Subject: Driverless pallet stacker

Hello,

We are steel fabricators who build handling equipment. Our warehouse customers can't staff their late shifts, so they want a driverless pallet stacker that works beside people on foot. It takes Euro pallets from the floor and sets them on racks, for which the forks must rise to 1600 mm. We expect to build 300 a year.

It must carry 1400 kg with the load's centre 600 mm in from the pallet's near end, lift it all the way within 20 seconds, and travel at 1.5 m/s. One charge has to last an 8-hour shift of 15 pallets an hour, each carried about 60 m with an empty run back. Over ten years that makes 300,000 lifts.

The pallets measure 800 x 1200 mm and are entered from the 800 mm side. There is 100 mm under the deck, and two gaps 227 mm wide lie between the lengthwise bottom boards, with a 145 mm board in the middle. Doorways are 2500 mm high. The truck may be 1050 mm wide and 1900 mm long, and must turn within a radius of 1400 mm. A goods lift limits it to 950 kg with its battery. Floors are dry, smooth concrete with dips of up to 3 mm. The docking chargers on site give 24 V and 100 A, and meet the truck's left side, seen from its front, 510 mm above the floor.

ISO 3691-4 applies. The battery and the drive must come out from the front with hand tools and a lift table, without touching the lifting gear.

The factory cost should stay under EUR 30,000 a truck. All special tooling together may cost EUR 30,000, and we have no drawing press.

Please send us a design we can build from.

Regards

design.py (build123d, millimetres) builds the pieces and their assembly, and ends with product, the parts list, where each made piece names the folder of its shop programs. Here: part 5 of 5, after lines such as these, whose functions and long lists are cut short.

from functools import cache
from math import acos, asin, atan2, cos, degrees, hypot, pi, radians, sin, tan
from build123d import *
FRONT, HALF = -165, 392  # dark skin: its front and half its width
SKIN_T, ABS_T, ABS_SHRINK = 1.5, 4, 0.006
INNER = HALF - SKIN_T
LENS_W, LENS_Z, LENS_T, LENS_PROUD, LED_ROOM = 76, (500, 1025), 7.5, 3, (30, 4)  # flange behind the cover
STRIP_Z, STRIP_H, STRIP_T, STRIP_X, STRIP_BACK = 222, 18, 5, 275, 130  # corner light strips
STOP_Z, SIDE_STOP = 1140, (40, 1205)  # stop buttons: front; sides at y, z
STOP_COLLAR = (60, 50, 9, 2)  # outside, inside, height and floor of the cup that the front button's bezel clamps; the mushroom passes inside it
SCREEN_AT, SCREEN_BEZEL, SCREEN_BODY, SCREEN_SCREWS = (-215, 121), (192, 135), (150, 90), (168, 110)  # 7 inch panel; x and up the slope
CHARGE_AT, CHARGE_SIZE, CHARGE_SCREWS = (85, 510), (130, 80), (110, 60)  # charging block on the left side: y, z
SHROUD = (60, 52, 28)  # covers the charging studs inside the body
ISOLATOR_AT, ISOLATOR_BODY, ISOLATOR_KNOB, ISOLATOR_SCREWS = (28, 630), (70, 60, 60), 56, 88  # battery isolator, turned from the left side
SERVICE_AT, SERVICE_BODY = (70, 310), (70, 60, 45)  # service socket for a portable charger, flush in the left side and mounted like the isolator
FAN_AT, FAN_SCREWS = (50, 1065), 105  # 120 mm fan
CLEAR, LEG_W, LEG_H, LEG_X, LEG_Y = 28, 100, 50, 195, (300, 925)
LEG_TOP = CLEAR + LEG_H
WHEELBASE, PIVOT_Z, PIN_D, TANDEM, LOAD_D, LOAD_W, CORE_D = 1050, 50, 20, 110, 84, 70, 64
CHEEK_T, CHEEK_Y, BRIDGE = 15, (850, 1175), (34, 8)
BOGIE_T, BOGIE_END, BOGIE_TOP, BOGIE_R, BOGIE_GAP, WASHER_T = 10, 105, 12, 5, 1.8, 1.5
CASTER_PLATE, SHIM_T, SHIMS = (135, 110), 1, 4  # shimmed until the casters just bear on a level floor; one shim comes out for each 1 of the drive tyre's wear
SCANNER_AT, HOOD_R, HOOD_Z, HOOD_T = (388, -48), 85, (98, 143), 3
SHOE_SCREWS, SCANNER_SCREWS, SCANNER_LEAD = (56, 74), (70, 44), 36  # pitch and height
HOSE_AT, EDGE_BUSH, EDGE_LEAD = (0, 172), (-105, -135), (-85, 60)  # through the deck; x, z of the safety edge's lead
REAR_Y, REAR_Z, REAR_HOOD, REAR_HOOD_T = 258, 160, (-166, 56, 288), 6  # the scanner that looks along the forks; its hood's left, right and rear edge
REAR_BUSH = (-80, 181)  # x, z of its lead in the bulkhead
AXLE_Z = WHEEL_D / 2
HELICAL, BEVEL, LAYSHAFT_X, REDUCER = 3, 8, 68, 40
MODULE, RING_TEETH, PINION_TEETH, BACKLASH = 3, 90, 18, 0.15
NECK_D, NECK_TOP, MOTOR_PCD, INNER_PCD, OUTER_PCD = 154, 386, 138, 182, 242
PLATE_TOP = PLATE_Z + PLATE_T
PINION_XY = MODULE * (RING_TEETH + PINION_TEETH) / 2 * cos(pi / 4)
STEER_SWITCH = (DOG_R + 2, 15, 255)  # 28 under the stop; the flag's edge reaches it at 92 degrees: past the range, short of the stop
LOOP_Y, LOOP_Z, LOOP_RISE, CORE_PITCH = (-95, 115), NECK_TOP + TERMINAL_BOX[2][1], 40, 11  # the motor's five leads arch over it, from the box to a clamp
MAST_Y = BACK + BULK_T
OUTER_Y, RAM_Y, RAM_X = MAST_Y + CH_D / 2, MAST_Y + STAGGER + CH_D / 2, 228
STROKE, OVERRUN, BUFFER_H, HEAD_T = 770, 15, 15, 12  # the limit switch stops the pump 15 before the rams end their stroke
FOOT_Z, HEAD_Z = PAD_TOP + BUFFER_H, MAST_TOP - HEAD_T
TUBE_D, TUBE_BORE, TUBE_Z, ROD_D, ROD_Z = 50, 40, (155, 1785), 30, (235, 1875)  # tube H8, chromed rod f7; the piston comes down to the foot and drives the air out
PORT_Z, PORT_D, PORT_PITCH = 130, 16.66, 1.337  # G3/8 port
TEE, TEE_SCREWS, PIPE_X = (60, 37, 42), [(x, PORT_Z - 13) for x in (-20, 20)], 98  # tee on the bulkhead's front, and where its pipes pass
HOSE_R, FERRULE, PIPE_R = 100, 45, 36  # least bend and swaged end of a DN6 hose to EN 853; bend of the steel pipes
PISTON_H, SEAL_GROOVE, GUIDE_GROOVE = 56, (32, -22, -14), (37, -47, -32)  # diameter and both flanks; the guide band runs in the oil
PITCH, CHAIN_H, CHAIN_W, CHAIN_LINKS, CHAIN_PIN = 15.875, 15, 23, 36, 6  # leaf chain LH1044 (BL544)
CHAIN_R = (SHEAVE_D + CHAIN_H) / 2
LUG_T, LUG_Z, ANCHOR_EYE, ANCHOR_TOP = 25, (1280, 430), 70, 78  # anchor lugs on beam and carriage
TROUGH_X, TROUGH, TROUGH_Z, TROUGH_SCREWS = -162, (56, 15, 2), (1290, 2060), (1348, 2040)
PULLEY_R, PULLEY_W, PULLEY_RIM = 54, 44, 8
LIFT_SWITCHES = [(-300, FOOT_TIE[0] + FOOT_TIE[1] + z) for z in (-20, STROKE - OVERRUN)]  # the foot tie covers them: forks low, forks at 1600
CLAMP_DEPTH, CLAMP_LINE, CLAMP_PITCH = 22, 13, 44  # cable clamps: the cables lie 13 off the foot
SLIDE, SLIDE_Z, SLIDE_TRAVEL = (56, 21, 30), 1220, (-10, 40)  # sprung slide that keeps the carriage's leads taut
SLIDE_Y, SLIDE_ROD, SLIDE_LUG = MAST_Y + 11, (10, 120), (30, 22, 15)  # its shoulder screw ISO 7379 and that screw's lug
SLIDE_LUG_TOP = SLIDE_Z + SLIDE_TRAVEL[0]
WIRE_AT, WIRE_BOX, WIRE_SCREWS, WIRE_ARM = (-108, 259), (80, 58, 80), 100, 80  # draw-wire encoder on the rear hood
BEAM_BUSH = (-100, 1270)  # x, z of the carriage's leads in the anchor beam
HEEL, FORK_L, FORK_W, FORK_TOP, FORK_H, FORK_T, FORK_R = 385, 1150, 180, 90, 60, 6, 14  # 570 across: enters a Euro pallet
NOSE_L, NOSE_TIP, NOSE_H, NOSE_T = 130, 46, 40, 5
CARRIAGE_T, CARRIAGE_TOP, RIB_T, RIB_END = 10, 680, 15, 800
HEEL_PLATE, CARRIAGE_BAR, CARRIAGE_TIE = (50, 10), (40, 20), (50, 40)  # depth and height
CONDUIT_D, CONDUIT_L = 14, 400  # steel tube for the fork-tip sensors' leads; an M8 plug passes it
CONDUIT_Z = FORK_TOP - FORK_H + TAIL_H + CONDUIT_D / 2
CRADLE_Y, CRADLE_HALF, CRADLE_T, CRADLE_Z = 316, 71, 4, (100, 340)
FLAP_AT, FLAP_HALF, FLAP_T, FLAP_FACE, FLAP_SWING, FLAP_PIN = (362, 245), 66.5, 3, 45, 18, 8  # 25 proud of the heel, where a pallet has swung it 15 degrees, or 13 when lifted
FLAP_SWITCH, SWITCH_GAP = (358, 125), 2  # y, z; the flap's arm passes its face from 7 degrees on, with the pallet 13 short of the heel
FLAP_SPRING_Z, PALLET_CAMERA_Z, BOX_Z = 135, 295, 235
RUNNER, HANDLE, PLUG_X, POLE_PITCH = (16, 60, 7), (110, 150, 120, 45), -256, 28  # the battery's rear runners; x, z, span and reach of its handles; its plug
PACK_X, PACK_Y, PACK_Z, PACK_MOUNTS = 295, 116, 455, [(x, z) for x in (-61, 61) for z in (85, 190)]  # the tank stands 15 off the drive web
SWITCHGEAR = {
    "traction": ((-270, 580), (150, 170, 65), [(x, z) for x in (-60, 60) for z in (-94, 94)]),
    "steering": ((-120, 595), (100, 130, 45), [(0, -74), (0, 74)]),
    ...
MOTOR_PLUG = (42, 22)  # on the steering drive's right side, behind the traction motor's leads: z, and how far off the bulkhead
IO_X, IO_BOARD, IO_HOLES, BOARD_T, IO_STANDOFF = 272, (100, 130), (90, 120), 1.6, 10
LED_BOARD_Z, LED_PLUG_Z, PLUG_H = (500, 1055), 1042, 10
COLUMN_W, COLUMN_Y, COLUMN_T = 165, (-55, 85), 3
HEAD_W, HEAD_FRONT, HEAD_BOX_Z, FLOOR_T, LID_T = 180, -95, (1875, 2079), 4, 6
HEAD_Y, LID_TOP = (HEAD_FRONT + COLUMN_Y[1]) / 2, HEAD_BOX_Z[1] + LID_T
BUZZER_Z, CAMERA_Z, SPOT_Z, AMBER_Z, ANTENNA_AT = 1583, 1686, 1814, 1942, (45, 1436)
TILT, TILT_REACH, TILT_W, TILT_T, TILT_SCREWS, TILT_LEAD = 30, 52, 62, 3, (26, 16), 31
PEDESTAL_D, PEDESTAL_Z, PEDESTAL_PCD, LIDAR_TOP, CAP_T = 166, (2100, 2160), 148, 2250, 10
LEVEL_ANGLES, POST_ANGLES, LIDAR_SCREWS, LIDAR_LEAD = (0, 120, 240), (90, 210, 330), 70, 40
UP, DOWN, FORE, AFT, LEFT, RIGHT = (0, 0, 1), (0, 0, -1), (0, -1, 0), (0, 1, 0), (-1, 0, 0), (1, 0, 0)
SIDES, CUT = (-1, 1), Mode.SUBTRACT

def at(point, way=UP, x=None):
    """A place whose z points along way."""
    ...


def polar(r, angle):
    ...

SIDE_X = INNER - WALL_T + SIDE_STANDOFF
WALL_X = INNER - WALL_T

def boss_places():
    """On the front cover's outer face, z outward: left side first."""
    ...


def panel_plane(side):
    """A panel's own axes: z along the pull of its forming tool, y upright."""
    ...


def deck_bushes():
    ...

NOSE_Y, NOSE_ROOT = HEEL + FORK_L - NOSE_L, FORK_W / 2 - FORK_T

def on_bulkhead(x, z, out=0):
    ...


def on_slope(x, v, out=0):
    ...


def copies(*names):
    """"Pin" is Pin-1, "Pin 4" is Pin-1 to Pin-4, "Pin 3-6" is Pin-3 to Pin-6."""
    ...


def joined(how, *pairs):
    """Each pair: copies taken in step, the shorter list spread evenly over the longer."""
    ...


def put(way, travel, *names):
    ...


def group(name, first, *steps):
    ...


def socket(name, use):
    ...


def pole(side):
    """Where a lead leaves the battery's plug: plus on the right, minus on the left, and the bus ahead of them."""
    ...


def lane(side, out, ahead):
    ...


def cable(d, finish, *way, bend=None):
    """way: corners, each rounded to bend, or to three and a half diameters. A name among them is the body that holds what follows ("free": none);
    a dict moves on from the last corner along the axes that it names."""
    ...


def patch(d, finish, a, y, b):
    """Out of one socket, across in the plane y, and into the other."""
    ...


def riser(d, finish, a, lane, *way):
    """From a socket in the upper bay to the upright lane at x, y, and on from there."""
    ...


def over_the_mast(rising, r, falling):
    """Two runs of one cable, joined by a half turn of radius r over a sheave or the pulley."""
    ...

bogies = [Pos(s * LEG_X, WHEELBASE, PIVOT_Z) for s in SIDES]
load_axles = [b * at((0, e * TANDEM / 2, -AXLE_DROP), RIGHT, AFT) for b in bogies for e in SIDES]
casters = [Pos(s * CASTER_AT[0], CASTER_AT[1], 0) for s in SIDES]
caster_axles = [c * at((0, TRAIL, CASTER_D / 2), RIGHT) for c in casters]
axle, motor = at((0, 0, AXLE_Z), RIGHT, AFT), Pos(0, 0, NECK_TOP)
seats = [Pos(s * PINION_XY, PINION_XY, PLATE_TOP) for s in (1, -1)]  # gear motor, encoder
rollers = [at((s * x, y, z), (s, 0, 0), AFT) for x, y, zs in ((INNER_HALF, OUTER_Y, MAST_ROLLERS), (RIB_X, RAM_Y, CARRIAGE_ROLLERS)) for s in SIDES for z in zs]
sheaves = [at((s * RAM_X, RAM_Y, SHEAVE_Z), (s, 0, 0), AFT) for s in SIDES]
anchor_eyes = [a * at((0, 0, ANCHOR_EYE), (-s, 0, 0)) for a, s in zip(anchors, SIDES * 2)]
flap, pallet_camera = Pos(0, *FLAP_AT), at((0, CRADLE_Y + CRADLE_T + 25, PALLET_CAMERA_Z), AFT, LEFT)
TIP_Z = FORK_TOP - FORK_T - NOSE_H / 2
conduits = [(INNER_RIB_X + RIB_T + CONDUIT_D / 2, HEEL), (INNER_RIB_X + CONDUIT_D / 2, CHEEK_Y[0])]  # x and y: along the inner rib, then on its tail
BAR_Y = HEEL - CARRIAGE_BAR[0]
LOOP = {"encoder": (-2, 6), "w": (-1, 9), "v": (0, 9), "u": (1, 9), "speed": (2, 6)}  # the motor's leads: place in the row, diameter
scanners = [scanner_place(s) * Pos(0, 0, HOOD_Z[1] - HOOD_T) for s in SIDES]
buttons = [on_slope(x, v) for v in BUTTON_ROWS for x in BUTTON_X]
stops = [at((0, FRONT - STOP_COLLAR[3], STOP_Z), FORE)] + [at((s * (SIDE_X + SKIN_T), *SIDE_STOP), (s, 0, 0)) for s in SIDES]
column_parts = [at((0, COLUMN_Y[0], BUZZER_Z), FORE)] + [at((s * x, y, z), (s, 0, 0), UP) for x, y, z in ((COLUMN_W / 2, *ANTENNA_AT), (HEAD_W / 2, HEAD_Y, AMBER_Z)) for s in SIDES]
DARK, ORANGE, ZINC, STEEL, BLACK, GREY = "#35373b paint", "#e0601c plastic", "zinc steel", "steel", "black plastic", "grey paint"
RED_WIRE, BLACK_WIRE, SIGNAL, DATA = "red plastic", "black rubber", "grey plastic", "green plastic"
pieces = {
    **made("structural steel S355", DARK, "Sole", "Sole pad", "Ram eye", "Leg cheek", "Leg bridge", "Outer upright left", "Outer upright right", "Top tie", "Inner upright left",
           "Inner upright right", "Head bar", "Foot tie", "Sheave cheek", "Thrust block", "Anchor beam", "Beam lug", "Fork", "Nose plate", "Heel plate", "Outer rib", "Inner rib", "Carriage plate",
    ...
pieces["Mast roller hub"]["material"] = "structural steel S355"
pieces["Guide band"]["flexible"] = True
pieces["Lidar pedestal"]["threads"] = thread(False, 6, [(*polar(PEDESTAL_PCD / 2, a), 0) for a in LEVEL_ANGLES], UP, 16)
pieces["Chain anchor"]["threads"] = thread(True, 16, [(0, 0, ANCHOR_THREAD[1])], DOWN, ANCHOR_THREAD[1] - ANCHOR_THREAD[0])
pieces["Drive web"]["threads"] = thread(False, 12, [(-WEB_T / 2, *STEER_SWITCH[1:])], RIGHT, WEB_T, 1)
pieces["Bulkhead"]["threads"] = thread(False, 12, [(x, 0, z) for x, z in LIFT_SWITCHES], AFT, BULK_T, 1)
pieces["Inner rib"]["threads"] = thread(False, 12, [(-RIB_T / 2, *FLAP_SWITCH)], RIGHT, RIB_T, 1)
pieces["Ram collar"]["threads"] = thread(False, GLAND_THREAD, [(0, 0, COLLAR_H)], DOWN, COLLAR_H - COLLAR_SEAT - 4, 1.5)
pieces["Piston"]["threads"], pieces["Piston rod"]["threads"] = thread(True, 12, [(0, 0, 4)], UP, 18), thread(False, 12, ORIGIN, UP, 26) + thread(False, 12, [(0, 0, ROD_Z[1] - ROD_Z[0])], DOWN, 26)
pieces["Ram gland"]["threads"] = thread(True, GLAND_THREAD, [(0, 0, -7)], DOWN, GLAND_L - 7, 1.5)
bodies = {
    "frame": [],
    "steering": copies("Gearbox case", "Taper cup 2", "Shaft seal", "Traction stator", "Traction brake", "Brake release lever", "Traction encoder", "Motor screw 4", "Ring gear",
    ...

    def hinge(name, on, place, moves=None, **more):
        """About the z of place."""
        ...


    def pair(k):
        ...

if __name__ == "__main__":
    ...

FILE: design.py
    BOGIE_SWING = round(degrees(asin((LEG_TOP - BRIDGE[1] - PIVOT_Z - BOGIE_R) / hypot(BOGIE_END - BOGIE_R, BOGIE_TOP - BOGIE_R)) - atan2(BOGIE_TOP - BOGIE_R, BOGIE_END - BOGIE_R)), 2)
    joints = [
        hinge("steering", "frame", Location(), range=[-90, 90]), hinge("traction", "steering", axle, "drive wheel"),
        hinge("layshaft", "steering", Pos(LAYSHAFT_X, 0, AXLE_Z)), hinge("traction rotor", "steering", motor),
        hinge("steering pinion", "frame", seats[0]), hinge("steering rotor", "frame", seats[0]), hinge("encoder pinion", "frame", seats[1]),
        {"name": "lift", "type": "slide", "on": "frame", "moves": "inner mast", "at": [0, RAM_Y, FOOT_Z], "axis": list(UP), "range": [0, STROKE]},
        {"name": "carriage", "type": "slide", "on": "inner mast", "moves": "carriage", "at": [0, RAM_Y, FOOT_Z], "axis": list(UP), "range": [0, STROKE]},
        hinge("flap", "carriage", flap * at((0, 0, 0), LEFT), range=[0, FLAP_SWING]), hinge("cable pulley", "inner mast", sheaves[0]),
        {"name": "tensioner", "type": "slide", "on": "frame", "moves": "tensioner", "at": [TROUGH_X, SLIDE_Y, SLIDE_Z], "axis": list(UP), "range": list(SLIDE_TRAVEL), "holds_by": "load"},  # the leads' pull
    ]
    stop_list = [{"joint": j, "at": z, "between": copies(a, b)} for j, z, a, b in (
        ("lift", 0, "Inner upright left", "Buffer-3"), ("lift", STROKE, "Stop sleeve", "Ram gland"),
        ("tensioner", SLIDE_TRAVEL[0], "Tensioner slide", "Tensioner lug"), ("tensioner", SLIDE_TRAVEL[1], "Tensioner slide", "Cable trough"),
        ("flap", 0, "Pallet flap", "Sensor cradle"), ("flap", FLAP_SWING, "Pallet flap", "Sensor cradle"))]
    for k in (1, 2):
        bodies[f"bogie {k}"] = copies(f"Bogie plate {pair(k)}", f"Pivot bush {pair(k)}", f"Roller axle {pair(k)}", f"Roller spacer {pair(k)}", *(f"{n} {4 * k - 3}-{4 * k}" for n in ("Axle pin", "Roller inner ring", "Roller washer")))
        bodies[f"caster {k}"], bodies[f"caster wheel {k}"] = [f"Caster fork-{k}"], [f"Caster hub-{k}", f"Caster tyre-{k}"]
        bodies[f"sheave {k}"] = copies(f"Sheave-{k}", f"Sheave outer ring {pair(k)}")
        joints += [hinge(f"bogie {k}", "frame", bogies[k - 1] * at((0, 0, 0), RIGHT), range=[-BOGIE_SWING, BOGIE_SWING], holds_by="load"),  # a free rocker that the floor sets
                   hinge(f"caster {k}", "frame", casters[k - 1]), hinge(f"caster wheel {k}", f"caster {k}", caster_axles[k - 1]), hinge(f"sheave {k}", "inner mast", sheaves[k - 1])]
        stop_list += [{"joint": f"bogie {k}", "at": e * BOGIE_SWING, "between": [f"Bogie plate-{2 * k}", f"Leg bridge-{2 * k - (e < 0)}"]} for e in SIDES]
    for k, place in enumerate(load_axles, 1):
        bodies[f"load roller {k}"] = copies(f"Roller core-{k}", f"Roller tyre-{k}", f"Roller outer ring {pair(k)}")
        joints.append(hinge(f"load roller {k}", f"bogie {(k + 1) // 2}", place))
    for k, place in enumerate(rollers, 1):
        bodies[f"mast roller {k}"] = [f"Mast roller-{k}"]
        joints.append(hinge(f"mast roller {k}", "inner mast" if k < 5 else "carriage", place))

    joins = joined(
        "weld", ("Sole", "Leg cheek 4"), *((f"Leg cheek-{k}", f"Leg bridge {pair((k + 1) // 2)}") for k in range(1, 5)), ("Sole", "Bulkhead"), ("Bulkhead", "Deck"),
        ("Sole", "Sole pad 2"), ("Bulkhead", "Sole pad 2"), ("Sole pad 2", "Ram eye 2"), ("Sole pad", "Outer upright left"), ("Sole pad-2", "Outer upright right"), ("Bulkhead", "Rear hood"),
        ("Bulkhead", "Skirt"), ("Deck", "Skirt"), ("Deck", "Drive web 2"), ("Bulkhead", "Drive web 2"), ("Drive web 2", "Steering stop 2"),
        *((n, f"Outer upright {side}") for side in ("left", "right") for n in ("Bulkhead", "Top tie")),
        *((n, f"Inner upright {side}") for side in ("left", "right") for n in ("Head bar", "Foot tie")), ("Head bar", "Sheave cheek 4"), ("Thrust block 2", "Sheave cheek 4"),
        ("Inner upright left", "Mast roller hub 2"), ("Inner upright right", "Mast roller hub 3-4"), ("Anchor beam", "Beam lug 2"), ("Anchor beam", "Tensioner lug"),
        *(("Ram tube 2", f"Ram {n} 2") for n in ("foot", "collar", "lug")),
        *(("Fork 2", n) for n in ("Nose plate 2", "Nose band 2", "Outer rib 2", "Inner rib 2", "Fork conduit 3-4")), ("Nose plate 2", "Nose band 2"), ("Inner rib 2", "Fork conduit 2"),
        *(("Heel plate 2", n) for n in ("Fork 2", "Outer rib 2", "Inner rib 2")), *(("Carriage bar", n) for n in ("Carriage plate", "Outer rib 2", "Inner rib 2")),
        *(("Carriage plate", n) for n in ("Fork 2", "Outer rib 2", "Inner rib 2", "Carriage lug 2", "Sensor cradle")), ("Outer rib 2", "Carriage lug 2"), ("Carriage tie", "Inner rib 2"),
        ("Outer rib 2", "Mast roller hub 5-8"), ("Side wall left", "Shelf bearer"), ("Side wall right", "Shelf bearer-2"), ("Roof", "Side wall left"), ("Roof", "Side wall right"), ("Roof", "Console post 4"),
        ("Scanner hood 2", "Hood ring 2"), ("Skirt", "Scanner hood 2"), ("Skirt", "Hood ring 2"), ("Column", "Column back"), ("Head box", "Head back"),
        *((half, end) for half in ("Column", "Column back") for end in ("Column foot", "Head floor")), *((half, end) for half in ("Head box", "Head back") for end in ("Head floor", "Head lid")),
    ) + joined(
        "press", ("Roller core 4", "Roller outer ring 8"), ("Sheave 2", "Sheave outer ring 4"), ("Ram gland 2", "Wiper 2"), ("Ram gland 2", "Rod bush 2"), ("Bogie plate 4", "Pivot bush 4"),
        ("Slewing outer ring", "Dowel 2"), ("Drive web 2", "Dowel 3-4"),
        ("Leg cheek 4", "Pivot pin 4"), ("Bogie pivot 2", "Pivot pin 4"), ("Roller axle 4", "Axle pin 8"), *((f"Bogie plate-{2 * (k // 4) + k % 2 + 1}", f"Axle pin-{k + 1}") for k in range(8)),
        ("Sheave pin 2", "Cheek pin 2"), ("Sheave cheek", "Cheek pin"), ("Sheave cheek-4", "Cheek pin-2"),
        *((f"Sheave cheek-{k}", "Long keeper pin 2" if k < 3 else "Keeper pin 2") for k in range(1, 5)),
        ("Piston 2", "Piston seal 2"),  # stretched over the piston into its groove
        ("Traction rotor", "Gearbox input"),  # a sliding fit that its key drives
        ("Battery", "Battery plug"),  # the socket's spring contacts grip its pins
        ("Charging block", "Charging contact 2"),  # moulded in by their maker
        ("Pump manifold", "Oil tank"),  # on an O-ring spigot and screwed, as the pack is sold
        ("Deck", "Cable bush 4"), ("Deck", "Hose bush"), ("Bulkhead", "Cable bush-5"), ("Anchor beam", "Cable bush-6"), ("Column", "Cable bush 7-8"), ("Head lid", "Cable bush-9"),
        ("Outer upright left", "Access plug"), ("Outer upright right", "Access plug-2"),
        ("Side wall left", "Clinch nut 3"), ("Side wall right", "Clinch nut 4-6"), ("Column back", "Clinch nut 7-12"), ("Head back", "Clinch nut 13-16"), ("Column", "Clinch nut 17-24"),
        ("Side wall right", "Small clinch nut 4"), ("Electronics plate", "Small clinch nut 5-10"), ("Side wall left", "Large clinch nut 8"), ("Battery shelf", "Large clinch nut 9-10"),
        ("Side wall left", "Cover standoff 6"), ("Side wall right", "Cover standoff 7-12"), ("Electronics plate", "Board standoff 4"), ("Front cover", "Lens stud 8"), ("Pallet flap", "Flap stud"),
    ) + joined(
        "glue", ("Skirt", "Safety edge"), ("Base band", "Strip lens left"), ("Base band", "Strip lens right"), ("Strip lens left", "LED tape"), ("Strip lens right", "LED tape-2"),
        ("Orange panel left", "Panel boss 6"), ("Orange panel right", "Panel boss 7-12"), ("Touch panel", "Touch glass"),
    ) + joined("snap", *(("Mounting rail", n) for n in ("Radio", "Network switch", "Safety controller", "Converter"))) + joined("rests", ("Stop sleeve 2", "Piston 2"))

    def way_of(place, way=UP):
        return [round(v, 4) for v in (place * Pos(way)).position - place.position]

    def from_places(places, name, travel, first=1, way=UP):
        """Each copy comes along the z of its place."""
        return [put(way_of(place, way), travel, f"{name}-{k}") for k, place in enumerate(places, first)]

    def bogie_steps(k):
        a, b = 2 * k - 1, 2 * k
        rolls = [group(f"load roller {j}", f"Roller core-{j}, Roller tyre-{j}", put(LEFT, 30, f"Roller inner ring-{2 * j - 1}", f"Roller outer ring-{2 * j - 1}"),
                       put(RIGHT, 70, f"Roller spacer-{j}"), put(RIGHT, 30, f"Roller inner ring-{2 * j}", f"Roller outer ring-{2 * j}")) for j in (a, b)]
        return [*rolls, group(f"bogie {k}", f"Bogie plate-{a}", put(LEFT, 110, f"Roller axle {a}-{b}"), put(RIGHT, 100, f"Roller washer-{2 * a - 1}", f"Roller washer-{2 * b - 1}"),
                              *(put(RIGHT, 100, f"@load roller {j}") for j in (a, b)), put(RIGHT, 30, f"Roller washer-{2 * a}", f"Roller washer-{2 * b}"), put(RIGHT, 30, f"Bogie plate-{b}"),
                              put(UP, 50, f"Axle pin {2 * a - 1}-{2 * b}"), put(LEFT, 20, f"Pivot bush-{a}"), put(RIGHT, 20, f"Pivot bush-{b}")),
                put(DOWN, 90, f"@bogie {k}"), put(UP, 50, f"Pivot shim {a}-{b}"), put(outward[k], 160, f"Bogie pivot-{k}"), put(UP, 70, f"Pivot pin {a}-{b}")]

    def scanner_steps(k):
        return [put(DOWN, 100, f"Safety scanner-{k}", f"Scanner window-{k}"), put(UP, 20, f"Scanner screw {4 * k - 3}-{4 * k}"),
                put(DOWN, 100, f"Scanner shoe-{k}"), put(way_of(scanners[k - 1], AFT), 30, f"Shoe screw {pair(k)}")]

    def roller_steps(first):
        # each pivot is welded in and painted with its roller off; the two go on here as one unit
        return [put(way_of(rollers[k - 1]), 40, f"Mast roller hub-{k}", f"Mast roller-{k}") for k in range(first, first + 4)]

    def ram_steps(k):
        return [group(f"rod {k}", f"Piston rod-{k}", put(DOWN, 30, f"Piston-{k}"), put(DOWN, 60, f"Piston seal-{k}"), {"put": [f"Guide band-{k}"], "in_place": "wound"}, put(UP, 1650, f"Stop sleeve-{k}")),
                group(f"gland {k}", f"Ram gland-{k}", put(UP, 40, f"Rod bush-{k}"), put(UP, 20, f"Wiper-{k}")),
                group(f"ram {k}", f"Ram tube-{k}", put(DOWN, 30, f"Ram foot-{k}"), put(UP, 30, f"Ram collar-{k}"), put(FORE, 40, f"Ram lug-{k}"), put(UP, 1750, f"@rod {k}"),
                      put(UP, 100, f"@gland {k}"), put(outward[3 - k], 30, f"Breather-{k}")),
                group(f"sheave {k}", f"Sheave-{k}", put(outward[3 - k], 30, f"Sheave inner ring-{2 * k - 1}", f"Sheave outer ring-{2 * k - 1}"), put(outward[k], 40, f"Sheave spacer-{k}"),
                      put(outward[k], 30, f"Sheave inner ring-{2 * k}", f"Sheave outer ring-{2 * k}"))]

    def chain_steps(k):
        eye = anchor_eyes[k - 1]
        return group(f"chain {k}", f"Chain anchor-{k}", put(DOWN, 70, f"Anchor lock nut-{k}"), put(UP, 40, f"Leaf chain-{k}"),
                     put(way_of(eye, DOWN), 45, f"Anchor pin-{k}"), put(way_of(eye, LEFT), 20, f"Anchor clip-{k}"))

    def anchor_steps(a, b):
        return [*(put(UP, 80, f"@chain {k}") for k in (a, b)), put(DOWN, 50, f"Anchor nut {a}-{b}")]

    def panel_steps(name, place, k):
        return [put(way_of(place), 45, name), put(way_of(place, DOWN), 35, f"Panel nut-{k}")]

    outward, hands = {1: LEFT, 2: RIGHT}, {1: "left", 2: "right"}
    slope_out, slope_in = way_of(buttons[0]), way_of(buttons[0], DOWN)
    # Each weldment is welded, reamed and painted before anything but its clinch nuts goes on it; the list shows only the way that each piece comes in
    order = [
        {"put": ["Sole-1"]}, put(UP, 70, "Leg cheek 4"), put(UP, 30, "Leg bridge 4", "Sole pad 2"), put(UP, 30, "Ram eye 2"), put(FORE, 30, "Bulkhead"),
        put(AFT, 130, "Rear hood", "Outer upright left", "Outer upright right"), put(FORE, 30, "Top tie"),
        put(FORE, 30, "Skirt"), put(FORE, 380, "Deck"), put(FORE, 380, "Drive web 2"), put(UP, 100, "Steering stop 2"),
        *(put(way_of(place, FORE), 200, f"Scanner hood-{k}") for k, place in enumerate(scanners, 1)), put(DOWN, 60, "Hood ring 2"),
        put(UP, 20, "Cable bush", "Cable bush-4", "Hose bush", "Buffer 4"), put(UP, 30, "Dowel 3-4"), put(FORE, 20, "Cable bush-5"), put(FORE, 30, "Earthing strap"), put(FORE, 30, "Strap screw"), put(FORE, 30, "Safety edge"),
        *bogie_steps(1), *bogie_steps(2), *scanner_steps(1), *scanner_steps(2),
        put(AFT, 120, "Safety scanner-3", "Scanner window-3"), put(UP, 30, "Rear scanner screw 4"), put(UP, 30, "Draw wire encoder"), put(UP, 100, "Wire encoder screw 2"),
        *(put(DOWN, 200, f"Caster shim {pair(k)}") for k in range(1, SHIMS + 1)),
        *(put(DOWN, 200, *(f"Caster {n}-{k}" for n in ("plate", "fork", "hub", "tyre"))) for k in (1, 2)), put(DOWN, 170, "Caster washer 8"), put(DOWN, 170, "Caster screw 8"),
        group("ring gear", "Ring gear", put(DOWN, 30, "Steering dog"), put(DOWN, 30, "Steering flag"), put(DOWN, 50, "Dog screw 2")),
        group("loop bracket", "Loop bracket", put(FORE, 40, "Loop clamp"), put(FORE, 50, "Clamp screw 3-4")),
        group("drive unit", "Gearbox case, Gearbox input, Gearbox layshaft, Wheel shaft, Taper cup 2, Taper cone 2, Shaft seal", put(LEFT, 80, "Wheel centre", "Drive tyre"), put(LEFT, 50, "Wheel screw 5"),
              put(UP, 120, "@ring gear"), put(UP, 80, "Slewing inner ring", "Slewing outer ring"), put(UP, 120, "Gear screw 8"),
              put(UP, 30, "Dowel 2"), put(UP, 50, "Drive plate"), put(UP, 70, "Slewing screw 8"), put(FORE, 20, "Buffer 7-8"),
              put(UP, 60, "Traction stator", "Traction rotor", "Traction brake", "Brake release lever", "Traction encoder"), put(UP, 270, "Motor screw 4"),
              put(UP, 340, "Steering reducer", "Steering shaft", "Steering stator", "Steering rotor"), put(UP, 340, "Steering encoder", "Encoder shaft"), put(UP, 260, "Reducer screw 8"),
              put(UP, 260, "@loop bracket"), put(UP, 160, "Loop screw 2"),
              put(DOWN, 60, "Pinion 2"), put(DOWN, 30, "Pinion washer 2"), put(DOWN, 40, "Pinion screw 2")),
        *(step for k in (1, 2) for step in (put(outward[k], 90, f"Proximity switch-{k}"), put(outward[k], 30, f"Switch nut-{k}"))),
        put(FORE, 90, "Proximity switch 3-4"), put(FORE, 80, "Switch nut 3-4"),
        *ram_steps(1), *ram_steps(2), *map(chain_steps, range(1, 5)),
        group("flap", "Pallet flap", put(AFT, 20, "Flap stud"), put(FORE, 20, "Spring seat-2")),
        group("carriage", "Carriage plate", put(DOWN, 30, "Fork 2"), put(FORE, 950, "Outer rib 2", "Inner rib 2"), put(DOWN, 50, "Carriage tie"), put(AFT, 30, "Nose plate 2"), put(DOWN, 70, "Nose band 2"),
              put(FORE, 150, "Heel plate 2", "Carriage lug 2"), put(UP, 30, "Carriage bar"), put(DOWN, 60, "Fork conduit 2"), *({"put": [f"Fork conduit-{k + 2}"], "path": [[16 * outward[k][0], 0, 0], [0, 0, -60]]} for k in (1, 2)), put(FORE, 100, "Sensor cradle"), *roller_steps(5),
              put(AFT, 70, "Fork tip sensor 2"), {"put": copies("Switch nut 6-7"), "path": [[0, -50, 0], [0, 0, -60]]}, put(FORE, 30, "Cable clamp-2", "Wire arm"), put(FORE, 50, "Clamp screw 2", "Wire eye"),
              put(AFT, 90, "Pallet camera", "Pallet camera window"), put(FORE, 30, "Pallet camera screw 2"), put(FORE, 50, "Junction box"), put(FORE, 50, "Box screw 2"),
              put(RIGHT, 90, "Flap switch"), put(RIGHT, 30, "Switch nut-5"), put(AFT, 90, "Spring seat"), put(FORE, 30, "Spring seat screw"), put(AFT, 90, "Flap spring"), put(AFT, 100, "@flap"),
              put(AFT, 60, "Flap spacer 2"), put(RIGHT, 400, "Flap pin"), put(UP, 20, "Flap clip 2"), *anchor_steps(3, 4)),
        group("mast", "Head bar", put(DOWN, 30, "Inner upright left", "Inner upright right"), put(FORE, 30, "Foot tie"), put(DOWN, 30, "Sheave cheek 4"), put(DOWN, 40, "Thrust block 2"), *roller_steps(1),
              *(step for k in (1, 2) for step in (
                  put(outward[3 - k], 50, f"Stop block-{k}"), put(outward[k], 40, f"Stop screw {pair(k)}"), put(DOWN, 30, f"Buffer-{k + 4}"), put(AFT, 150, f"@ram {k}"), put(UP, 260, f"Rod bolt-{k}"),
                  put(AFT, 120, f"@sheave {k}"), put(AFT, 80, f"Sheave shim {pair(k)}"), put(outward[3 - k], 90, f"Sheave pin-{k}"), put(AFT, 120, f"Cheek pin-{k}"))),
              put(RIGHT, 130, "Long keeper pin 2"), put(LEFT, 80, "Keeper pin 2"), put(RIGHT, 60, "Cable pulley"), put(RIGHT, 80, "Pulley screw"),
              put(DOWN, 1150, "@carriage"), put(LEFT, 40, "Retaining screw"), put(RIGHT, 40, "Retaining screw-2")),
        # for the hoist, the rams are shut and their ports plugged, so that the tubes stay up
        put(UP, 2100, "@mast"), *({"put": [f"Burst valve-{k}"], "path": [[-s * 20, 0, 0], [0, 50, 0], [s * 15, 0, 150], [0, 200, 0]]} for k, s in enumerate(SIDES, 1)),
        put(LEFT, 20, "Access plug"), put(RIGHT, 20, "Access plug-2"), put(DOWN, 160, "Hose tee"), put(FORE, 70, "Tee screw 2"),
        group("anchor beam", "Anchor beam", put(AFT, 30, "Beam lug 2", "Tensioner lug"), put(FORE, 20, "Cable bush-6"), put(AFT, 30, "Tensioner slide"), put(AFT, 30, "Tensioner spring"),
              put(UP, 150, "Tensioner rod"), put(AFT, 30, "Cable clamp"), put(AFT, 80, "Slide screw 2"), *anchor_steps(1, 2)),
        put(FORE, 120, "@anchor beam"), put(FORE, 40, "Beam screw 6", "Ram screw 2"), put(UP, 830, "Cable trough"), put(AFT, 150, "Trough screw 2"),
        put(FORE, 30, "Mast guard"), put(FORE, 20, "Guard washer 8"), put(FORE, 30, "Guard screw 8"),
        put(FORE, 380, "Traction drive", "Steering drive", "Main contactor", "Charge contactor", "Fuse block", "Feeder fuses", "Branch fuses"), put(FORE, 100, "Switchgear screw 16"),
        group("upper frame", "Roof", put(DOWN, 30, "Side wall left", "Side wall right"), put(RIGHT, 30, "Shelf bearer"), put(LEFT, 30, "Shelf bearer-2"), put(UP, 30, "Console post 4"),
              put(RIGHT, 30, "Cover standoff 6", "Clinch nut 3", "Small clinch nut 4", "Large clinch nut 4"), put(LEFT, 30, "Cover standoff 7-12", "Clinch nut 4-6", "Large clinch nut 5-8"),
              put(LEFT, 60, "Charging block", "Charging contact 2"), put(LEFT, 40, "Charge screw 4")),
        put(FORE, 400, "@upper frame"), put(FORE, 280, "Wall screw 8"), put(UP, 20, "Cable bush 2-3"), put(LEFT, 40, "Fan"), put(LEFT, 20, "Fan guard"), put(LEFT, 50, "Fan screw 4"),
        put(RIGHT, 60, "Isolator", "Service socket"), put(RIGHT, 80, "Isolator screw 2", "Socket screw 2"),
        group("power pack", "Pump manifold, Pump motor, Oil tank", put(UP, 200, "Pump screw 4")), put(FORE, 30, "Pack mount 4"), put(UP, 30, "Pack mount-5"),
        put(FORE, 380, "@power pack"), put(FORE, 200, "Pack screw 4"), put(UP, 40, "Pack screw-5"),
        # the drive unit goes in, and comes out for service, through the front
        {"put": ["@drive unit"], "path": [[0, 0, 15], [0, -25, 0], [0, 0, 200], [0, -450, 0]]}, put(UP, 70, "Plate screw 6"),
        group("shelf", "Battery shelf", put(AFT, 20, "Large clinch nut 9-10")), put(FORE, 300, "@shelf"), put(UP, 20, "Battery strip 2"), put(UP, 20, "Guide spacer 4"),
        put(UP, 20, "Battery guide 2"), put(UP, 40, "Shelf screw 4"),
        group("console", "Console", put(slope_out, 50, "Touch panel", "Touch glass"), put(slope_in, 20, "Screen screw 4"),
              *(step for k, name in enumerate(("Key switch", "Key switch-2", "Push button", "Mode selector", "Push button-2", "Start button")) for step in panel_steps(name, buttons[k], k + 4))),
        group("lidar", "Lidar pedestal", put(UP, 30, "Lidar", "Lidar window"), put(DOWN, 70, "Lidar screw 2"), put(DOWN, 30, "Levelling stud 3"),
              put(DOWN, 40, "Levelling nut 3"), put(DOWN, 30, "Levelling nut 4-6")),
        group("column back", "Column back", put(FORE, 20, "Clinch nut 7-12")), group("head back", "Head back", put(FORE, 20, "Clinch nut 13-16")),

        group("column", "Column", put(AFT, 20, "Clinch nut 17-24"), put(AFT, 30, "@column back"), put(DOWN, 30, "Column foot"), put(UP, 30, "Head floor"), put(UP, 30, "Head box"), put(AFT, 30, "@head back"),
              put(UP, 30, "Head lid"), put(FORE, 20, "Cable bush 7-8"), put(UP, 20, "Cable bush-9"),
              *(step for k, name in enumerate(("Buzzer", "Antenna", "Antenna-2", "Amber lamp", "Amber lamp-2")) for step in panel_steps(name, column_parts[k], k + 10)),
              put(FORE, 30, "Tilt bracket 4"), put(FORE, 80, "Bracket screw 8"), put(FORE, 80, "Depth camera", "Depth camera window"), put(FORE, 80, "Blue spot lamp", "Blue spot lens"),
              put(LEFT, 30, "Tilt screw 2"), put(RIGHT, 30, "Tilt screw 3-4"), put(UP, 30, "@lidar"),
              *({"put": [f"Levelling nut-{k}"], "path": [[0, 0, -50], [-polar(PEDESTAL_PCD / 2, a)[0], 0, 0], [0, 200, 0]]} for k, a in enumerate(LEVEL_ANGLES, 7)),
              put(UP, 30, "Cap post 3"), put(UP, 30, "Lidar cap"), put(UP, 120, "Cap screw 3"), put(AFT, 30, "Column cover", "Head cover"), put(AFT, 30, "Column cover screw 10")),
        put(UP, 1000, "@column"), put(DOWN, 40, "Column screw 4"),
        {"put": ["@console"], "path": [[0, 0, 1], [0, -400, 0]]}, put(UP, 20, "Console washer 4"), put(UP, 30, "Console screw 4"),
        group("electronics", "Electronics plate", put(AFT, 20, "Board standoff 4", "Small clinch nut 5-10"), put(FORE, 30, "Mounting rail"), put(FORE, 30, "Rail screw 2"),
              put(FORE, 30, "Converter", "Safety controller", "Network switch", "Radio"), put(FORE, 30, "Navigation computer"), put(FORE, 90, "Computer screw 4"),
              put(FORE, 30, "IO board"), put(FORE, 30, "Board screw 4")),
        put(FORE, 30, "Plate spacer 4"), put(FORE, 380, "@electronics"), put(FORE, 280, "Electronics screw 4"),
        put(FORE, 360, "Battery", "Battery plug"), put(FORE, 30, "Battery screw 2", "Guide spacer 5-6"), put(UP, 40, "Shelf screw 5-6"),
        *(group(f"strip {k}", f"Strip lens {hands[k]}", put((outward[3 - k][0], 1, 0), 20, f"LED tape-{k}")) for k in (1, 2)),
        group("base band", "Base band", *(put((outward[k][0], -1, 0), 30, f"@strip {k}") for k in (1, 2))),
        put(FORE, 400, "@base band"), put(LEFT, 20, "Band screw 2"), put(RIGHT, 20, "Band screw 3-4"),
        *(group(f"panel {k}", f"Orange panel {hands[k]}", *from_places(boss_places()[6 * k - 6:6 * k], "Panel boss", 30, 6 * k - 5, DOWN)) for k in (1, 2)),
        group("front cover", "Front cover", put(FORE, 30, "Lens stud 8"), put(AFT, 30, "Light lens"), put(AFT, 30, "LED board"), put(AFT, 30, "Lens nut 8"),
              put(FORE, 20, "Stop collar"), *panel_steps("Stop button", stops[0], 1), put(AFT, 30, "Contact block"),
              *(put(way_of(panel_plane(s).location), 120, f"@panel {k}") for k, s in enumerate(SIDES, 1)),
              *from_places(boss_places(), "Panel screw", 20, 1, DOWN)),
        put(FORE, 200, "@front cover"), put(LEFT, 20, "Front cover screw 3"), put(RIGHT, 20, "Front cover screw 4-6"),
        *(step for k in (1, 2) for step in (group(f"side cover {k}", f"Side cover {hands[k]}", *panel_steps(f"Stop button-{k + 1}", stops[k], k + 1), put(outward[3 - k], 30, f"Contact block-{k + 1}")),
                                            put(outward[k], 60, f"@side cover {k}"), put(outward[k], 20, f"Side cover screw {6 * k - 5}-{6 * k}"))),
    ]

    # Rails: battery 24 V, 300 A continuous and 500 A for 10 s -> plug -> main fuse 355 A -> isolator -> main contactor, all in 50 mm2 -> traction drive (74 A, 200 A peak),
    #   pump motor (130 A, fuse 160 A, 35 mm2) and steering drive (20 A, 56 A peak, fuse 63 A, 10 mm2). With the control rail that is 234 A rated and 396 A at the peak.
    #   Isolator -> fuse 15 A -> converter, which the first key switch turns on and off -> 24 V, 10 A control rail -> computer, safety controller, I/O board, network switch;
    #   the switch's PoE feeds radio, lidar, cameras and touch panel.
    #   Charging contacts 24 V, 100 A -> charge contactor -> fuse 125 A -> the main fuse, on the isolator's battery side. The contactor closes only while the docking sensor sees
    #   the station and the battery answers. An open isolator so cuts every load off from battery and charger alike, and the contactor drops out with the control rail.
    #   Service socket -> the same 125 A fuse, with no contactor between: a portable charger wakes and charges a battery that has cut off, and feeds the control rail meanwhile.
    #   Its minus loops through the charging block's stud; its pilot contact shares the docking sensor's lead and bars driving.
    #   All returns meet on the traction drive's minus bar. No pole lies on the chassis; the strap drains its static charge.
    # Traction drive: the motor by three cores of 25 mm2, brake and encoder by one cable. Steering drive: servo motor, absolute encoder. CAN from the computer runs through both.
    #   To tow the truck, the mode selector cuts the torque and lifts the brake while the start button is held; with no power at all, the lever on the brake releases it.
    # Safety controller, in: three stop buttons, three scanners, safety edge, four limit switches, console buttons, carriage box (flap switch, fork tips), docking sensor,
    #   the second channels of the traction and steering encoders, fork height, ram pressure, and the main contactor's mirror contact.
    #   Out: both contactors' coils, the torque-off of each drive, and contacts in the leads of pump solenoid and lowering valve. A stop shuts pump and valve at once,
    #   lets the traction drive slow down, and then cuts torque and contactor and drops the brake. The brake alone slows the empty truck at 0.24 g; it tips at 0.38, or 0.26 with its forks up.
    #   It switches the scanners' fields with speed and steering angle, and allows 0.3 m/s forks first or with the forks above 300. Forks first, the rear scanner looks under the raised load.
    #   In curves it limits the speed by the steering angle to 0.1 g. On a caster's stop the truck tips sideways at 0.35 g empty, 0.27 laden, and 0.08 with 1400 kg at 1600 (the stacking test asks 0.06).
    #   It shuts the valve when the forks stand while they should sink, or the pressure says that they have landed, so the chains stay taut;
    #   it stops the pump above 1.1 times the rated load, and above 1 kN with no pallet at the flap: a fork is caught.
    # I/O board: pump solenoid, lowering valve, fan, sounder, amber lamps, blue spot, light bar, LED tapes. Computer: battery CAN.
    def reached(place, depth):
        """The last two corners of a lead to the back of a part."""
        return [tuple((place * Pos(0, 0, -depth - run)).position) for run in (22, 0)]

    pump_stud = lambda s: (PACK_X + s * 13, PACK_Y - 112, PACK_Z + 165)
    shroud = lambda y, z: (SHROUD[2] / 2 - INNER, CHARGE_AT[0] + y * SHROUD[0] / 2, CHARGE_AT[1] + z * SHROUD[1] / 2)
    steering_plug = tuple((on_bulkhead(*SWITCHGEAR["steering"][0]) * Pos(SWITCHGEAR["steering"][1][0] / 2 + PLUG_H, *MOTOR_PLUG)).position)
    service_stud = lambda k: (SERVICE_BODY[2] / 4 - WALL_X, SERVICE_AT[0] + 20 * k, SERVICE_AT[1] + SERVICE_BODY[1] / 2 + PLUG_H)  # pilot, minus
    service_plus = (SERVICE_BODY[2] + PLUG_H - WALL_X, SERVICE_AT[0], socket("charge", "out_on")[2])
    isolator_stud = lambda k: (ISOLATOR_BODY[2] / 2 - WALL_X, ISOLATOR_AT[0] + 20 * k, ISOLATOR_AT[1] - ISOLATOR_BODY[1] / 2 - PLUG_H)  # in, control, out

    def motor_lead(name, finish, ahead, *way):
        """410 stand free between terminal box and clamp: a half circle on two straights, whose top stays 20 under the shelf at full lock.
        Below the clamp the leads turn left one under the other, and pass ahead of the steering encoder."""
        (k, d), middle, r = LOOP[name], sum(LOOP_Y) / 2, (LOOP_Y[1] - LOOP_Y[0]) / 2
        x, low = k * CORE_PITCH, LOOP_Z - 60 - k * CORE_PITCH
        arch = [["steering" if a < 90 else "frame", [x, round(middle - r * c, 1), round(LOOP_Z + LOOP_RISE + r * s, 1)], [0, round(s, 3), round(c, 3)]]
                for a in (0, 30, 60, 120, 150, 180) for c, s in [polar(1, a)]]
        fixed = cable(d, finish, (x, LOOP_Y[1], LOOP_Z), dict(z=low), (-100, ahead, low), *way)
        return {**fixed, "through": [["steering", [x, LOOP_Y[0], LOOP_Z], list(UP)], *arch, *fixed["through"]]}

    def down_left(d, finish, a, out, ahead, *way):
        return riser(d, finish, a, lane(-1, out, ahead), *way)

    def into(unit_name, use, y):
        """The last two corners of a lead to a socket."""
        x, _, z = end = socket(unit_name, use)
        return (x, y, z), end

    CHAIN_TOP, WIRE_Y, PORT = LUG_T + ANCHOR_EYE + CHAIN_LINKS * PITCH, BAR_Y - WIRE_ARM - 4, (PACK_X - 89, HOSE_AT[1] - 4, PACK_Z + 25)
    SLIDE_LINE = SLIDE_Y + SLIDE[1] / 2 + CLAMP_LINE
    cables = [
        # battery, switchgear and drives
        cable(13, RED_WIRE, pole(1), *into("fuse", "in", pole(1)[1])),
        cable(13, BLACK_WIRE, pole(-1), *into("traction", "minus", pole(-1)[1])),
        cable(13, RED_WIRE, socket("fuse", "out"), dict(y=isolator_stud(-1)[1]), dict(x=isolator_stud(-1)[0]), isolator_stud(-1)),
        cable(13, RED_WIRE, isolator_stud(1), dict(z=560), (-334, 40, 500), *into("contactor", "in", 40)),
        patch(13, RED_WIRE, socket("contactor", "out"), 60, socket("traction", "plus")),
        patch(11, RED_WIRE, socket("contactor", "pump"), 70, socket("feeder", "pump_in")),
        cable(11, RED_WIRE, socket("feeder", "pump_out"), dict(y=-130), dict(z=pump_stud(-1)[2]), dict(x=pump_stud(-1)[0]), pump_stud(-1)),
        cable(11, BLACK_WIRE, socket("traction", "minus_pump"), dict(y=-130), dict(x=pump_stud(1)[0]), (pump_stud(1)[0], -45, pump_stud(1)[2]), pump_stud(1)),
        patch(7, RED_WIRE, socket("contactor", "steering"), 80, socket("branch", "from_contactor")),
        patch(7, RED_WIRE, socket("branch", "steering"), 115, socket("steering", "plus")),
        patch(7, BLACK_WIRE, socket("traction", "minus_on"), 90, socket("steering", "minus")),
        patch(5, SIGNAL, socket("traction", "bus_on"), 100, socket("steering", "bus")),
        cable(9, RED_WIRE, shroud(-0.4, -1), dict(z=440), (socket("charge", "in")[0], shroud(-0.4, -1)[1], 385), *into("charge", "in", shroud(-0.4, -1)[1])),
        patch(9, RED_WIRE, socket("charge", "out"), 55, socket("feeder", "charge_in")),
        patch(9, RED_WIRE, socket("feeder", "charge_out"), 100, socket("fuse", "out_on")),
        cable(9, BLACK_WIRE, shroud(0, 1), dict(z=575), *into("traction", "minus_charge", 80)),
        cable(9, RED_WIRE, service_plus, *into("charge", "out_on", SERVICE_AT[0])),
        cable(9, BLACK_WIRE, service_stud(1), dict(z=SERVICE_AT[1] + 70), (*shroud(0.4, -1)[:2], 450), shroud(0.4, -1)),
        cable(4, SIGNAL, service_stud(-1), dict(z=SERVICE_AT[1] + 70), (shroud(-1, 0)[0], 30, 450), dict(z=shroud(-1, -0.6)[2]), shroud(-1, -0.6)),
        # drive unit
        *(motor_lead(use, finish, y, *into("traction", use, y))
          for use, finish, y in (("encoder", DATA, 99), ("w", "orange plastic", 88), ("v", "orange plastic", 77), ("u", "orange plastic", 66))),
        motor_lead("speed", "yellow plastic", 55, dict(x=-200), dict(y=lane(-1, 2, 4)[1]), dict(x=lane(-1, 2, 4)[0]),
                   dict(z=socket("safety", "speed")[2]), *into("safety", "speed", lane(-1, 2, 4)[1])),
        cable(5, DATA, "steering", (0, -29, NECK_TOP + 222), dict(y=-68), dict(z=LOOP_Z)),  # encoder, and brake with its lever's switch, to the terminal box
        cable(4, SIGNAL, "steering", (26, -52, NECK_TOP + 185), dict(y=-68), dict(z=LOOP_Z)),
        cable(10, "orange plastic", (PINION_XY, PINION_XY, PLATE_TOP + 237), dict(z=665), (50, steering_plug[1], 665), (-10, *steering_plug[1:]), steering_plug),
        cable(5, DATA, (-PINION_XY, PINION_XY, PLATE_TOP + 65), dict(z=490), (-92, PINION_XY, 553), socket("steering", "encoder")),
        # control rail and network
        cable(6, RED_WIRE, isolator_stud(0), dict(z=450), *into("branch", "from_isolator", ISOLATOR_AT[0])),
        down_left(5, RED_WIRE, socket("converter", "plus"), 0, 6, dict(z=475), *into("branch", "control", -30)),
        down_left(5, BLACK_WIRE, socket("converter", "minus"), 0, 7, dict(z=614), *into("traction", "minus_control", -30)),
        down_left(5, SIGNAL, socket("computer", "battery"), 0, 4, dict(z=715), dict(x=PLUG_X), pole(0)),
        riser(4, SIGNAL, socket("converter", "key"), (160, 32), dict(z=1198), *reached(buttons[0], 30)),
        *(patch(5, RED_WIRE, socket("converter", name), y, socket(name, "power")) for name, y in (("computer", -58), ("board", 45), ("switch", -50), ("safety", 40))),
        *(patch(5, DATA, socket("switch", name), y, socket(name, "network")) for name, y in (("radio", 66), ("computer", 56), ("safety", 34))),
        patch(5, SIGNAL, socket("computer", "board"), -64, socket("board", "bus")),
        down_left(5, SIGNAL, socket("computer", "drives"), 0, 5, dict(z=580), *into("traction", "bus", -20)),
        riser(5, DATA, socket("switch", "panel"), (SCREEN_AT[0], 5), dict(z=1200), *reached(on_slope(*SCREEN_AT), 28)),
        # safety circuit
        patch(5, SIGNAL, socket("safety", "stop0"), -90, (0, FRONT - STOP_COLLAR[3] + 52, STOP_Z)),
        *(riser(5, SIGNAL, socket("safety", f"stop{k}"), (s * 245, SIDE_STOP[0]), dict(z=SIDE_STOP[1]), dict(x=s * (SIDE_X + SKIN_T - 52))) for k, s in enumerate(SIDES, 1)),
        *(riser(4, SIGNAL, socket("safety", f"key{k}"), (160 + 14 * k, 32 - 7 * k), dict(z=1198), *reached(place, 30)) for k, place in enumerate(buttons[1:], 1)),
        *(riser(6, "yellow plastic", socket("safety", f"scanner{k}"), lane(s, 3, 0), dict(z=320), (*deck_bushes()[k + 1], 250), dict(z=HOOD_Z[1] - HOOD_T)) for k, s in enumerate(SIDES)),
        *(riser(4, SIGNAL, socket("safety", f"limit{k}"), lane(s, 2, k), dict(z=290), (s * 300, STEER_SWITCH[1], 290), (s * 250, *STEER_SWITCH[1:]), dict(x=s * (STEER_SWITCH[0] + 70)))
          for k, s in enumerate(SIDES)),
        down_left(4, SIGNAL, socket("safety", "edge"), 3, 1, dict(z=222), (-270, -130, 222), (*EDGE_BUSH, 222), dict(z=150), (EDGE_LEAD[0], EDGE_BUSH[1], EDGE_LEAD[1]), dict(y=FRONT + SKIN_T)),
        down_left(4, SIGNAL, socket("safety", "lift0"), 2, 1, dict(z=LIFT_SWITCHES[0][1]), dict(x=LIFT_SWITCHES[0][0]), dict(y=MAST_Y - 68)),
        patch(4, SIGNAL, socket("safety", "lift1"), -40, (LIFT_SWITCHES[1][0], MAST_Y - 68, LIFT_SWITCHES[1][1])),
        *(down_left(d, "yellow plastic", socket("safety", use), 3, ahead, dict(z=255), dict(x=-280 + 4 * s), dict(y=112 - 4 * s), dict(x=REAR_BUSH[0] + 4 * s), dict(y=HOSE_AT[1]), dict(z=REAR_BUSH[1]), *end)
          for use, d, ahead, s, end in (("scanner2", 6, 3, 1, [dict(y=REAR_Y - SCANNER_LEAD), dict(x=0), dict(z=REAR_Z)]), ("height", 5, 2, -1, [dict(y=WIRE_AT[1] - WIRE_BOX[1] / 2)]))),
        down_left(5, "yellow plastic", socket("safety", "angle"), 1, 1, dict(z=402), dict(x=-162), dict(y=PINION_XY), dict(x=-PINION_XY - 29)),
        down_left(4, SIGNAL, socket("safety", "dock"), 1, 0, dict(z=CHARGE_AT[1]), (shroud(-1, 0)[0], -20, CHARGE_AT[1]), shroud(-1, 0)),
        down_left(4, SIGNAL, socket("safety", "charge"), 2, 2, dict(z=socket("charge", "coil")[2]), *into("charge", "coil", -40)),
        down_left(5, SIGNAL, socket("safety", "coil"), 2, 3, dict(z=385), *into("contactor", "coil", -30)),
        down_left(5, SIGNAL, socket("safety", "traction"), 1, 3, dict(z=600), *into("traction", "off", -20)),
        down_left(5, SIGNAL, socket("safety", "steering"), 1, 2, dict(z=565), (-190, -20, 565), (-130, 60, 575), *into("steering", "off", 110)),
        riser(4, SIGNAL, socket("safety", "pressure"), lane(1, 1, 2), dict(z=PACK_Z + 25), (PACK_X + 54, -30, PACK_Z + 25), dict(y=PACK_Y - 110)),
        # outputs of the I/O board
        *(patch(4, SIGNAL, socket("board", use), y, socket("safety", f"from_{use}")) for use, y in (("valve", 20), ("pump", 12))),
        riser(4, SIGNAL, socket("safety", "valve"), lane(1, 1, 3), dict(z=PACK_Z + 25), dict(x=PACK_X - 25), dict(y=PACK_Y - 120)),
        riser(4, SIGNAL, socket("safety", "pump"), lane(1, 0, 4), dict(z=PACK_Z + 135), dict(x=PACK_X), dict(y=PACK_Y - 100)),
        patch(4, SIGNAL, socket("board", "fan"), -40, (WALL_X - 12, FAN_AT[0] - 60, 1090)),
        patch(4, SIGNAL, socket("board", "bar"), -125, (0, FRONT + SKIN_T + LENS_T + BOARD_T, LED_PLUG_Z)),
        *(riser(4, SIGNAL, socket("board", f"tape{k}"), lane(s, 1, 5), dict(z=STRIP_Z + 30), (s * 345, -109, STRIP_Z), dict(y=-130.7)) for k, s in enumerate(SIDES)),
        # up the column
        *(riser(4, BLACK_WIRE, socket("radio", use), (-15, y), dict(z=1350), (s * 15, *ANTENNA_AT), dict(x=s * (COLUMN_W / 2 - 30))) for use, y, s in (("left", 36, -1), ("right", 22, 1))),
        riser(6, DATA, socket("switch", "lidar"), (13, 32), dict(z=1900), (LIDAR_LEAD, HEAD_Y, 2030), dict(z=PEDESTAL_Z[1])),
        riser(6, DATA, socket("switch", "camera"), (31, 16), dict(z=1640), (0, 0, CAMERA_Z + TILT_LEAD), dict(y=-96)),
        riser(4, SIGNAL, socket("board", "spot"), (18, -4), dict(z=1780), (0, -15, SPOT_Z + TILT_LEAD), dict(y=-96)),
        riser(4, SIGNAL, socket("board", "buzzer"), (0, 8), dict(z=BUZZER_Z), dict(y=COLUMN_Y[0] + 30)),
        *(riser(4, SIGNAL, socket("board", f"amber{k}"), (s * 14, y), dict(z=1880), (s * 20, HEAD_Y, AMBER_Z), dict(x=s * (HEAD_W / 2 - 30))) for k, (s, y) in enumerate(((-1, -11), (1, -18)))),
        # to the carriage: a slack bow, the tensioner's clamp, and over the pulley beside the left sheave
        *(over_the_mast(riser(6, finish, source, (TROUGH_X + s * 4, y), dict(z=BEAM_BUSH[1]), dict(x=BEAM_BUSH[0] - s * 4), dict(y=SLIDE_LINE), "free", dict(z=1170 + s * 4), dict(x=TROUGH_X + s * 4),
                              "tensioner", dict(z=SLIDE_Z), dict(z=SLIDE_Z + SLIDE[2])), PULLEY_R + 3,
                        cable(6, finish, "carriage", (TROUGH_X + s * 4, BAR_Y - CLAMP_LINE, CARRIAGE_TOP + 40), dict(z=520), (TROUGH_X + s * 4, 296, z), *end))
          for finish, source, s, y, z, end in ((DATA, socket("switch", "pallet"), -1, 14, 450, [dict(x=0), dict(z=PALLET_CAMERA_Z + 12), dict(y=CRADLE_Y + CRADLE_T)]),
                                               (SIGNAL, socket("safety", "carriage"), 1, 26, 410, [dict(x=-32), dict(z=BOX_Z + 32)]))),
        *(cable(4, SIGNAL, "carriage", (s * 40, 292, BOX_Z + 23), dict(x=s * conduits[0][0]), dict(y=320), dict(z=CONDUIT_Z), dict(y=RIB_END + 8), (s * conduits[1][0], CHEEK_Y[0] - 10, CONDUIT_Z),
                dict(y=CHEEK_Y[0] + CONDUIT_L + 15), (s * LEG_X, NOSE_Y, TIP_Z), dict(y=NOSE_Y + NOSE_L - 51)) for s in SIDES),
        cable(4, SIGNAL, "carriage", (FLAP_HALF + SWITCH_GAP + 70, *FLAP_SWITCH), dict(x=160), dict(z=BOX_Z + 13), dict(y=292), dict(x=40)),
        cable(1, STEEL, (WIRE_AT[0], WIRE_Y, REAR_Z + REAR_HOOD_T + WIRE_BOX[2]), "carriage", dict(z=CARRIAGE_TOP + CARRIAGE_BAR[1] / 2 - 5)),
        cable(18, ZINC, PORT, dict(x=PORT[0] - FERRULE)), cable(18, ZINC, (*HOSE_AT, PORT_Z + 20), dict(z=PORT_Z + 20 + FERRULE)),
        cable(12, BLACK_WIRE, (PORT[0] - FERRULE, *PORT[1:]), (*HOSE_AT, PORT[2]), dict(z=PORT_Z + 20 + FERRULE), bend=HOSE_R),
        *(cable(12, ZINC, (s * 50, HOSE_AT[1], PORT_Z), dict(x=s * PIPE_X), dict(y=RAM_Y), dict(x=s * (RAM_X - TUBE_D / 2 - 41)), bend=PIPE_R) for s in SIDES),
        *(over_the_mast(cable(CHAIN_H, "blackened steel", (s * RAM_X, RAM_Y - CHAIN_R, LUG_Z[0] + CHAIN_TOP + 7), dict(z=LUG_Z[0] + CHAIN_TOP + 10)), CHAIN_R,
                        cable(CHAIN_H, "blackened steel", "carriage", (s * RAM_X, RAM_Y + CHAIN_R, LUG_Z[1] + CHAIN_TOP + 12), dict(z=LUG_Z[1] + CHAIN_TOP + 7))) for s in SIDES),
    ]

    product = {
        "name": "Driverless pallet stacker, 1400 kg",
        "yearly": 300,
        "pieces": pieces,
        "bodies": bodies,
        "joins": joins,
        "joints": joints,
        "stops": stop_list,
        "couples": [
            {"follows": "layshaft", "drive": "traction", "ratio": BEVEL, "between": ["Gearbox layshaft-1", "Wheel shaft-1"], "unit": True},
            {"follows": "traction rotor", "drive": "layshaft", "ratio": -HELICAL, "between": ["Gearbox input-1", "Gearbox layshaft-1"], "unit": True},
            {"follows": "steering pinion", "drive": "steering", "ratio": -RING_TEETH / PINION_TEETH, "between": ["Pinion-1", "Ring gear-1"]},
            {"follows": "encoder pinion", "drive": "steering", "ratio": -RING_TEETH / PINION_TEETH, "between": ["Pinion-2", "Ring gear-1"]},
            {"follows": "steering rotor", "drive": "steering pinion", "ratio": REDUCER, "between": ["Steering rotor-1", "Steering shaft-1"], "unit": True},
            {"follows": "carriage", "drive": "lift", "ratio": 1, "cable": True},  # the two leaf chains over their sheaves
        ],
        "rolls": {"along": list(FORE), "driven_by": "traction",
                  "wheels": [["traction", "Drive tyre-1"]] + [[f"load roller {k}", f"Roller tyre-{k}"] for k in range(1, 5)] + [[f"caster wheel {k}", f"Caster tyre-{k}"] for k in (1, 2)]},
        "springs": [{"copy": "Flap spring-1", "from": ["carriage", [0, CRADLE_Y + CRADLE_T, FLAP_SPRING_Z]], "to": ["flap", [0, FLAP_AT[0] + FLAP_FACE, FLAP_SPRING_Z]]},
                    {"copy": "Tensioner spring-1", "from": ["tensioner", [TROUGH_X, SLIDE_Y, SLIDE_Z + SLIDE[2]]], "to": ["frame", [TROUGH_X, SLIDE_Y, SLIDE_LUG_TOP + SLIDE_ROD[1]]]}],
        "drives": [
            {"joint": "steering", "by": ["Steering stator-1", "Steering rotor-1"], "rated": 215, "peak": 600, "speed": 60},  # 1.27 N m x 200 x 0.85
            {"joint": "traction", "by": ["Traction stator-1", "Traction rotor-1"], "rated": 109, "peak": 300, "speed": 750, "brake": True},  # 4.8 N m x 24 x 0.95; 1.5 m/s
            {"joint": "lift", "by": ["Ram tube-1", "Piston-1"], "rated": 35000, "peak": 37700, "speed": 50, "brake": True},
        ],
        "tools": [{"on": "Fork-1", "at": [0, HEEL + 600, FORK_TOP], "payload_kg": 1400}],
        "carries": [{"on": ["Fork-1", "Fork-2"], "newtons": 13730}],
        "cables": cables,
        "order": order,
        "show": [{"light": True, "seconds": 0.3}, {"move": {"traction": 300}, "seconds": 1.2}, {"move": {"flap": 15}, "seconds": 0.3}, {"move": {"lift": STROKE - OVERRUN}, "seconds": 1.6},
                 {"move": {"lift": 50}, "seconds": 1.2}, {"move": {"traction": -100}, "seconds": 1}, {"move": {"steering": 90}, "seconds": 0.8}, {"move": {"steering": 0}, "seconds": 0.6}],
        "spec": {"grams": 700000, "size": [1726, 946, LIDAR_TOP], "volts": 24, "ip": 20, "run_hours": 8,
                 # the carriage's travel is counted on the inner mast; over the floor the forks rise twice as far
                 "work": [{"drive": "lift", "by": "fluid", "out": "carriage", "travel": STROKE, "newtons": 13730, "rated": 35000}],
                 "flows": [{"of": "hydraulic oil", "bar": 150, "in": [s * (RAM_X - TUBE_D / 2 - 35), RAM_Y, PORT_Z], "out": [s * RAM_X, RAM_Y, ROD_Z[0] - PISTON_H - 8], "bore": 6} for s in SIDES]},
    }
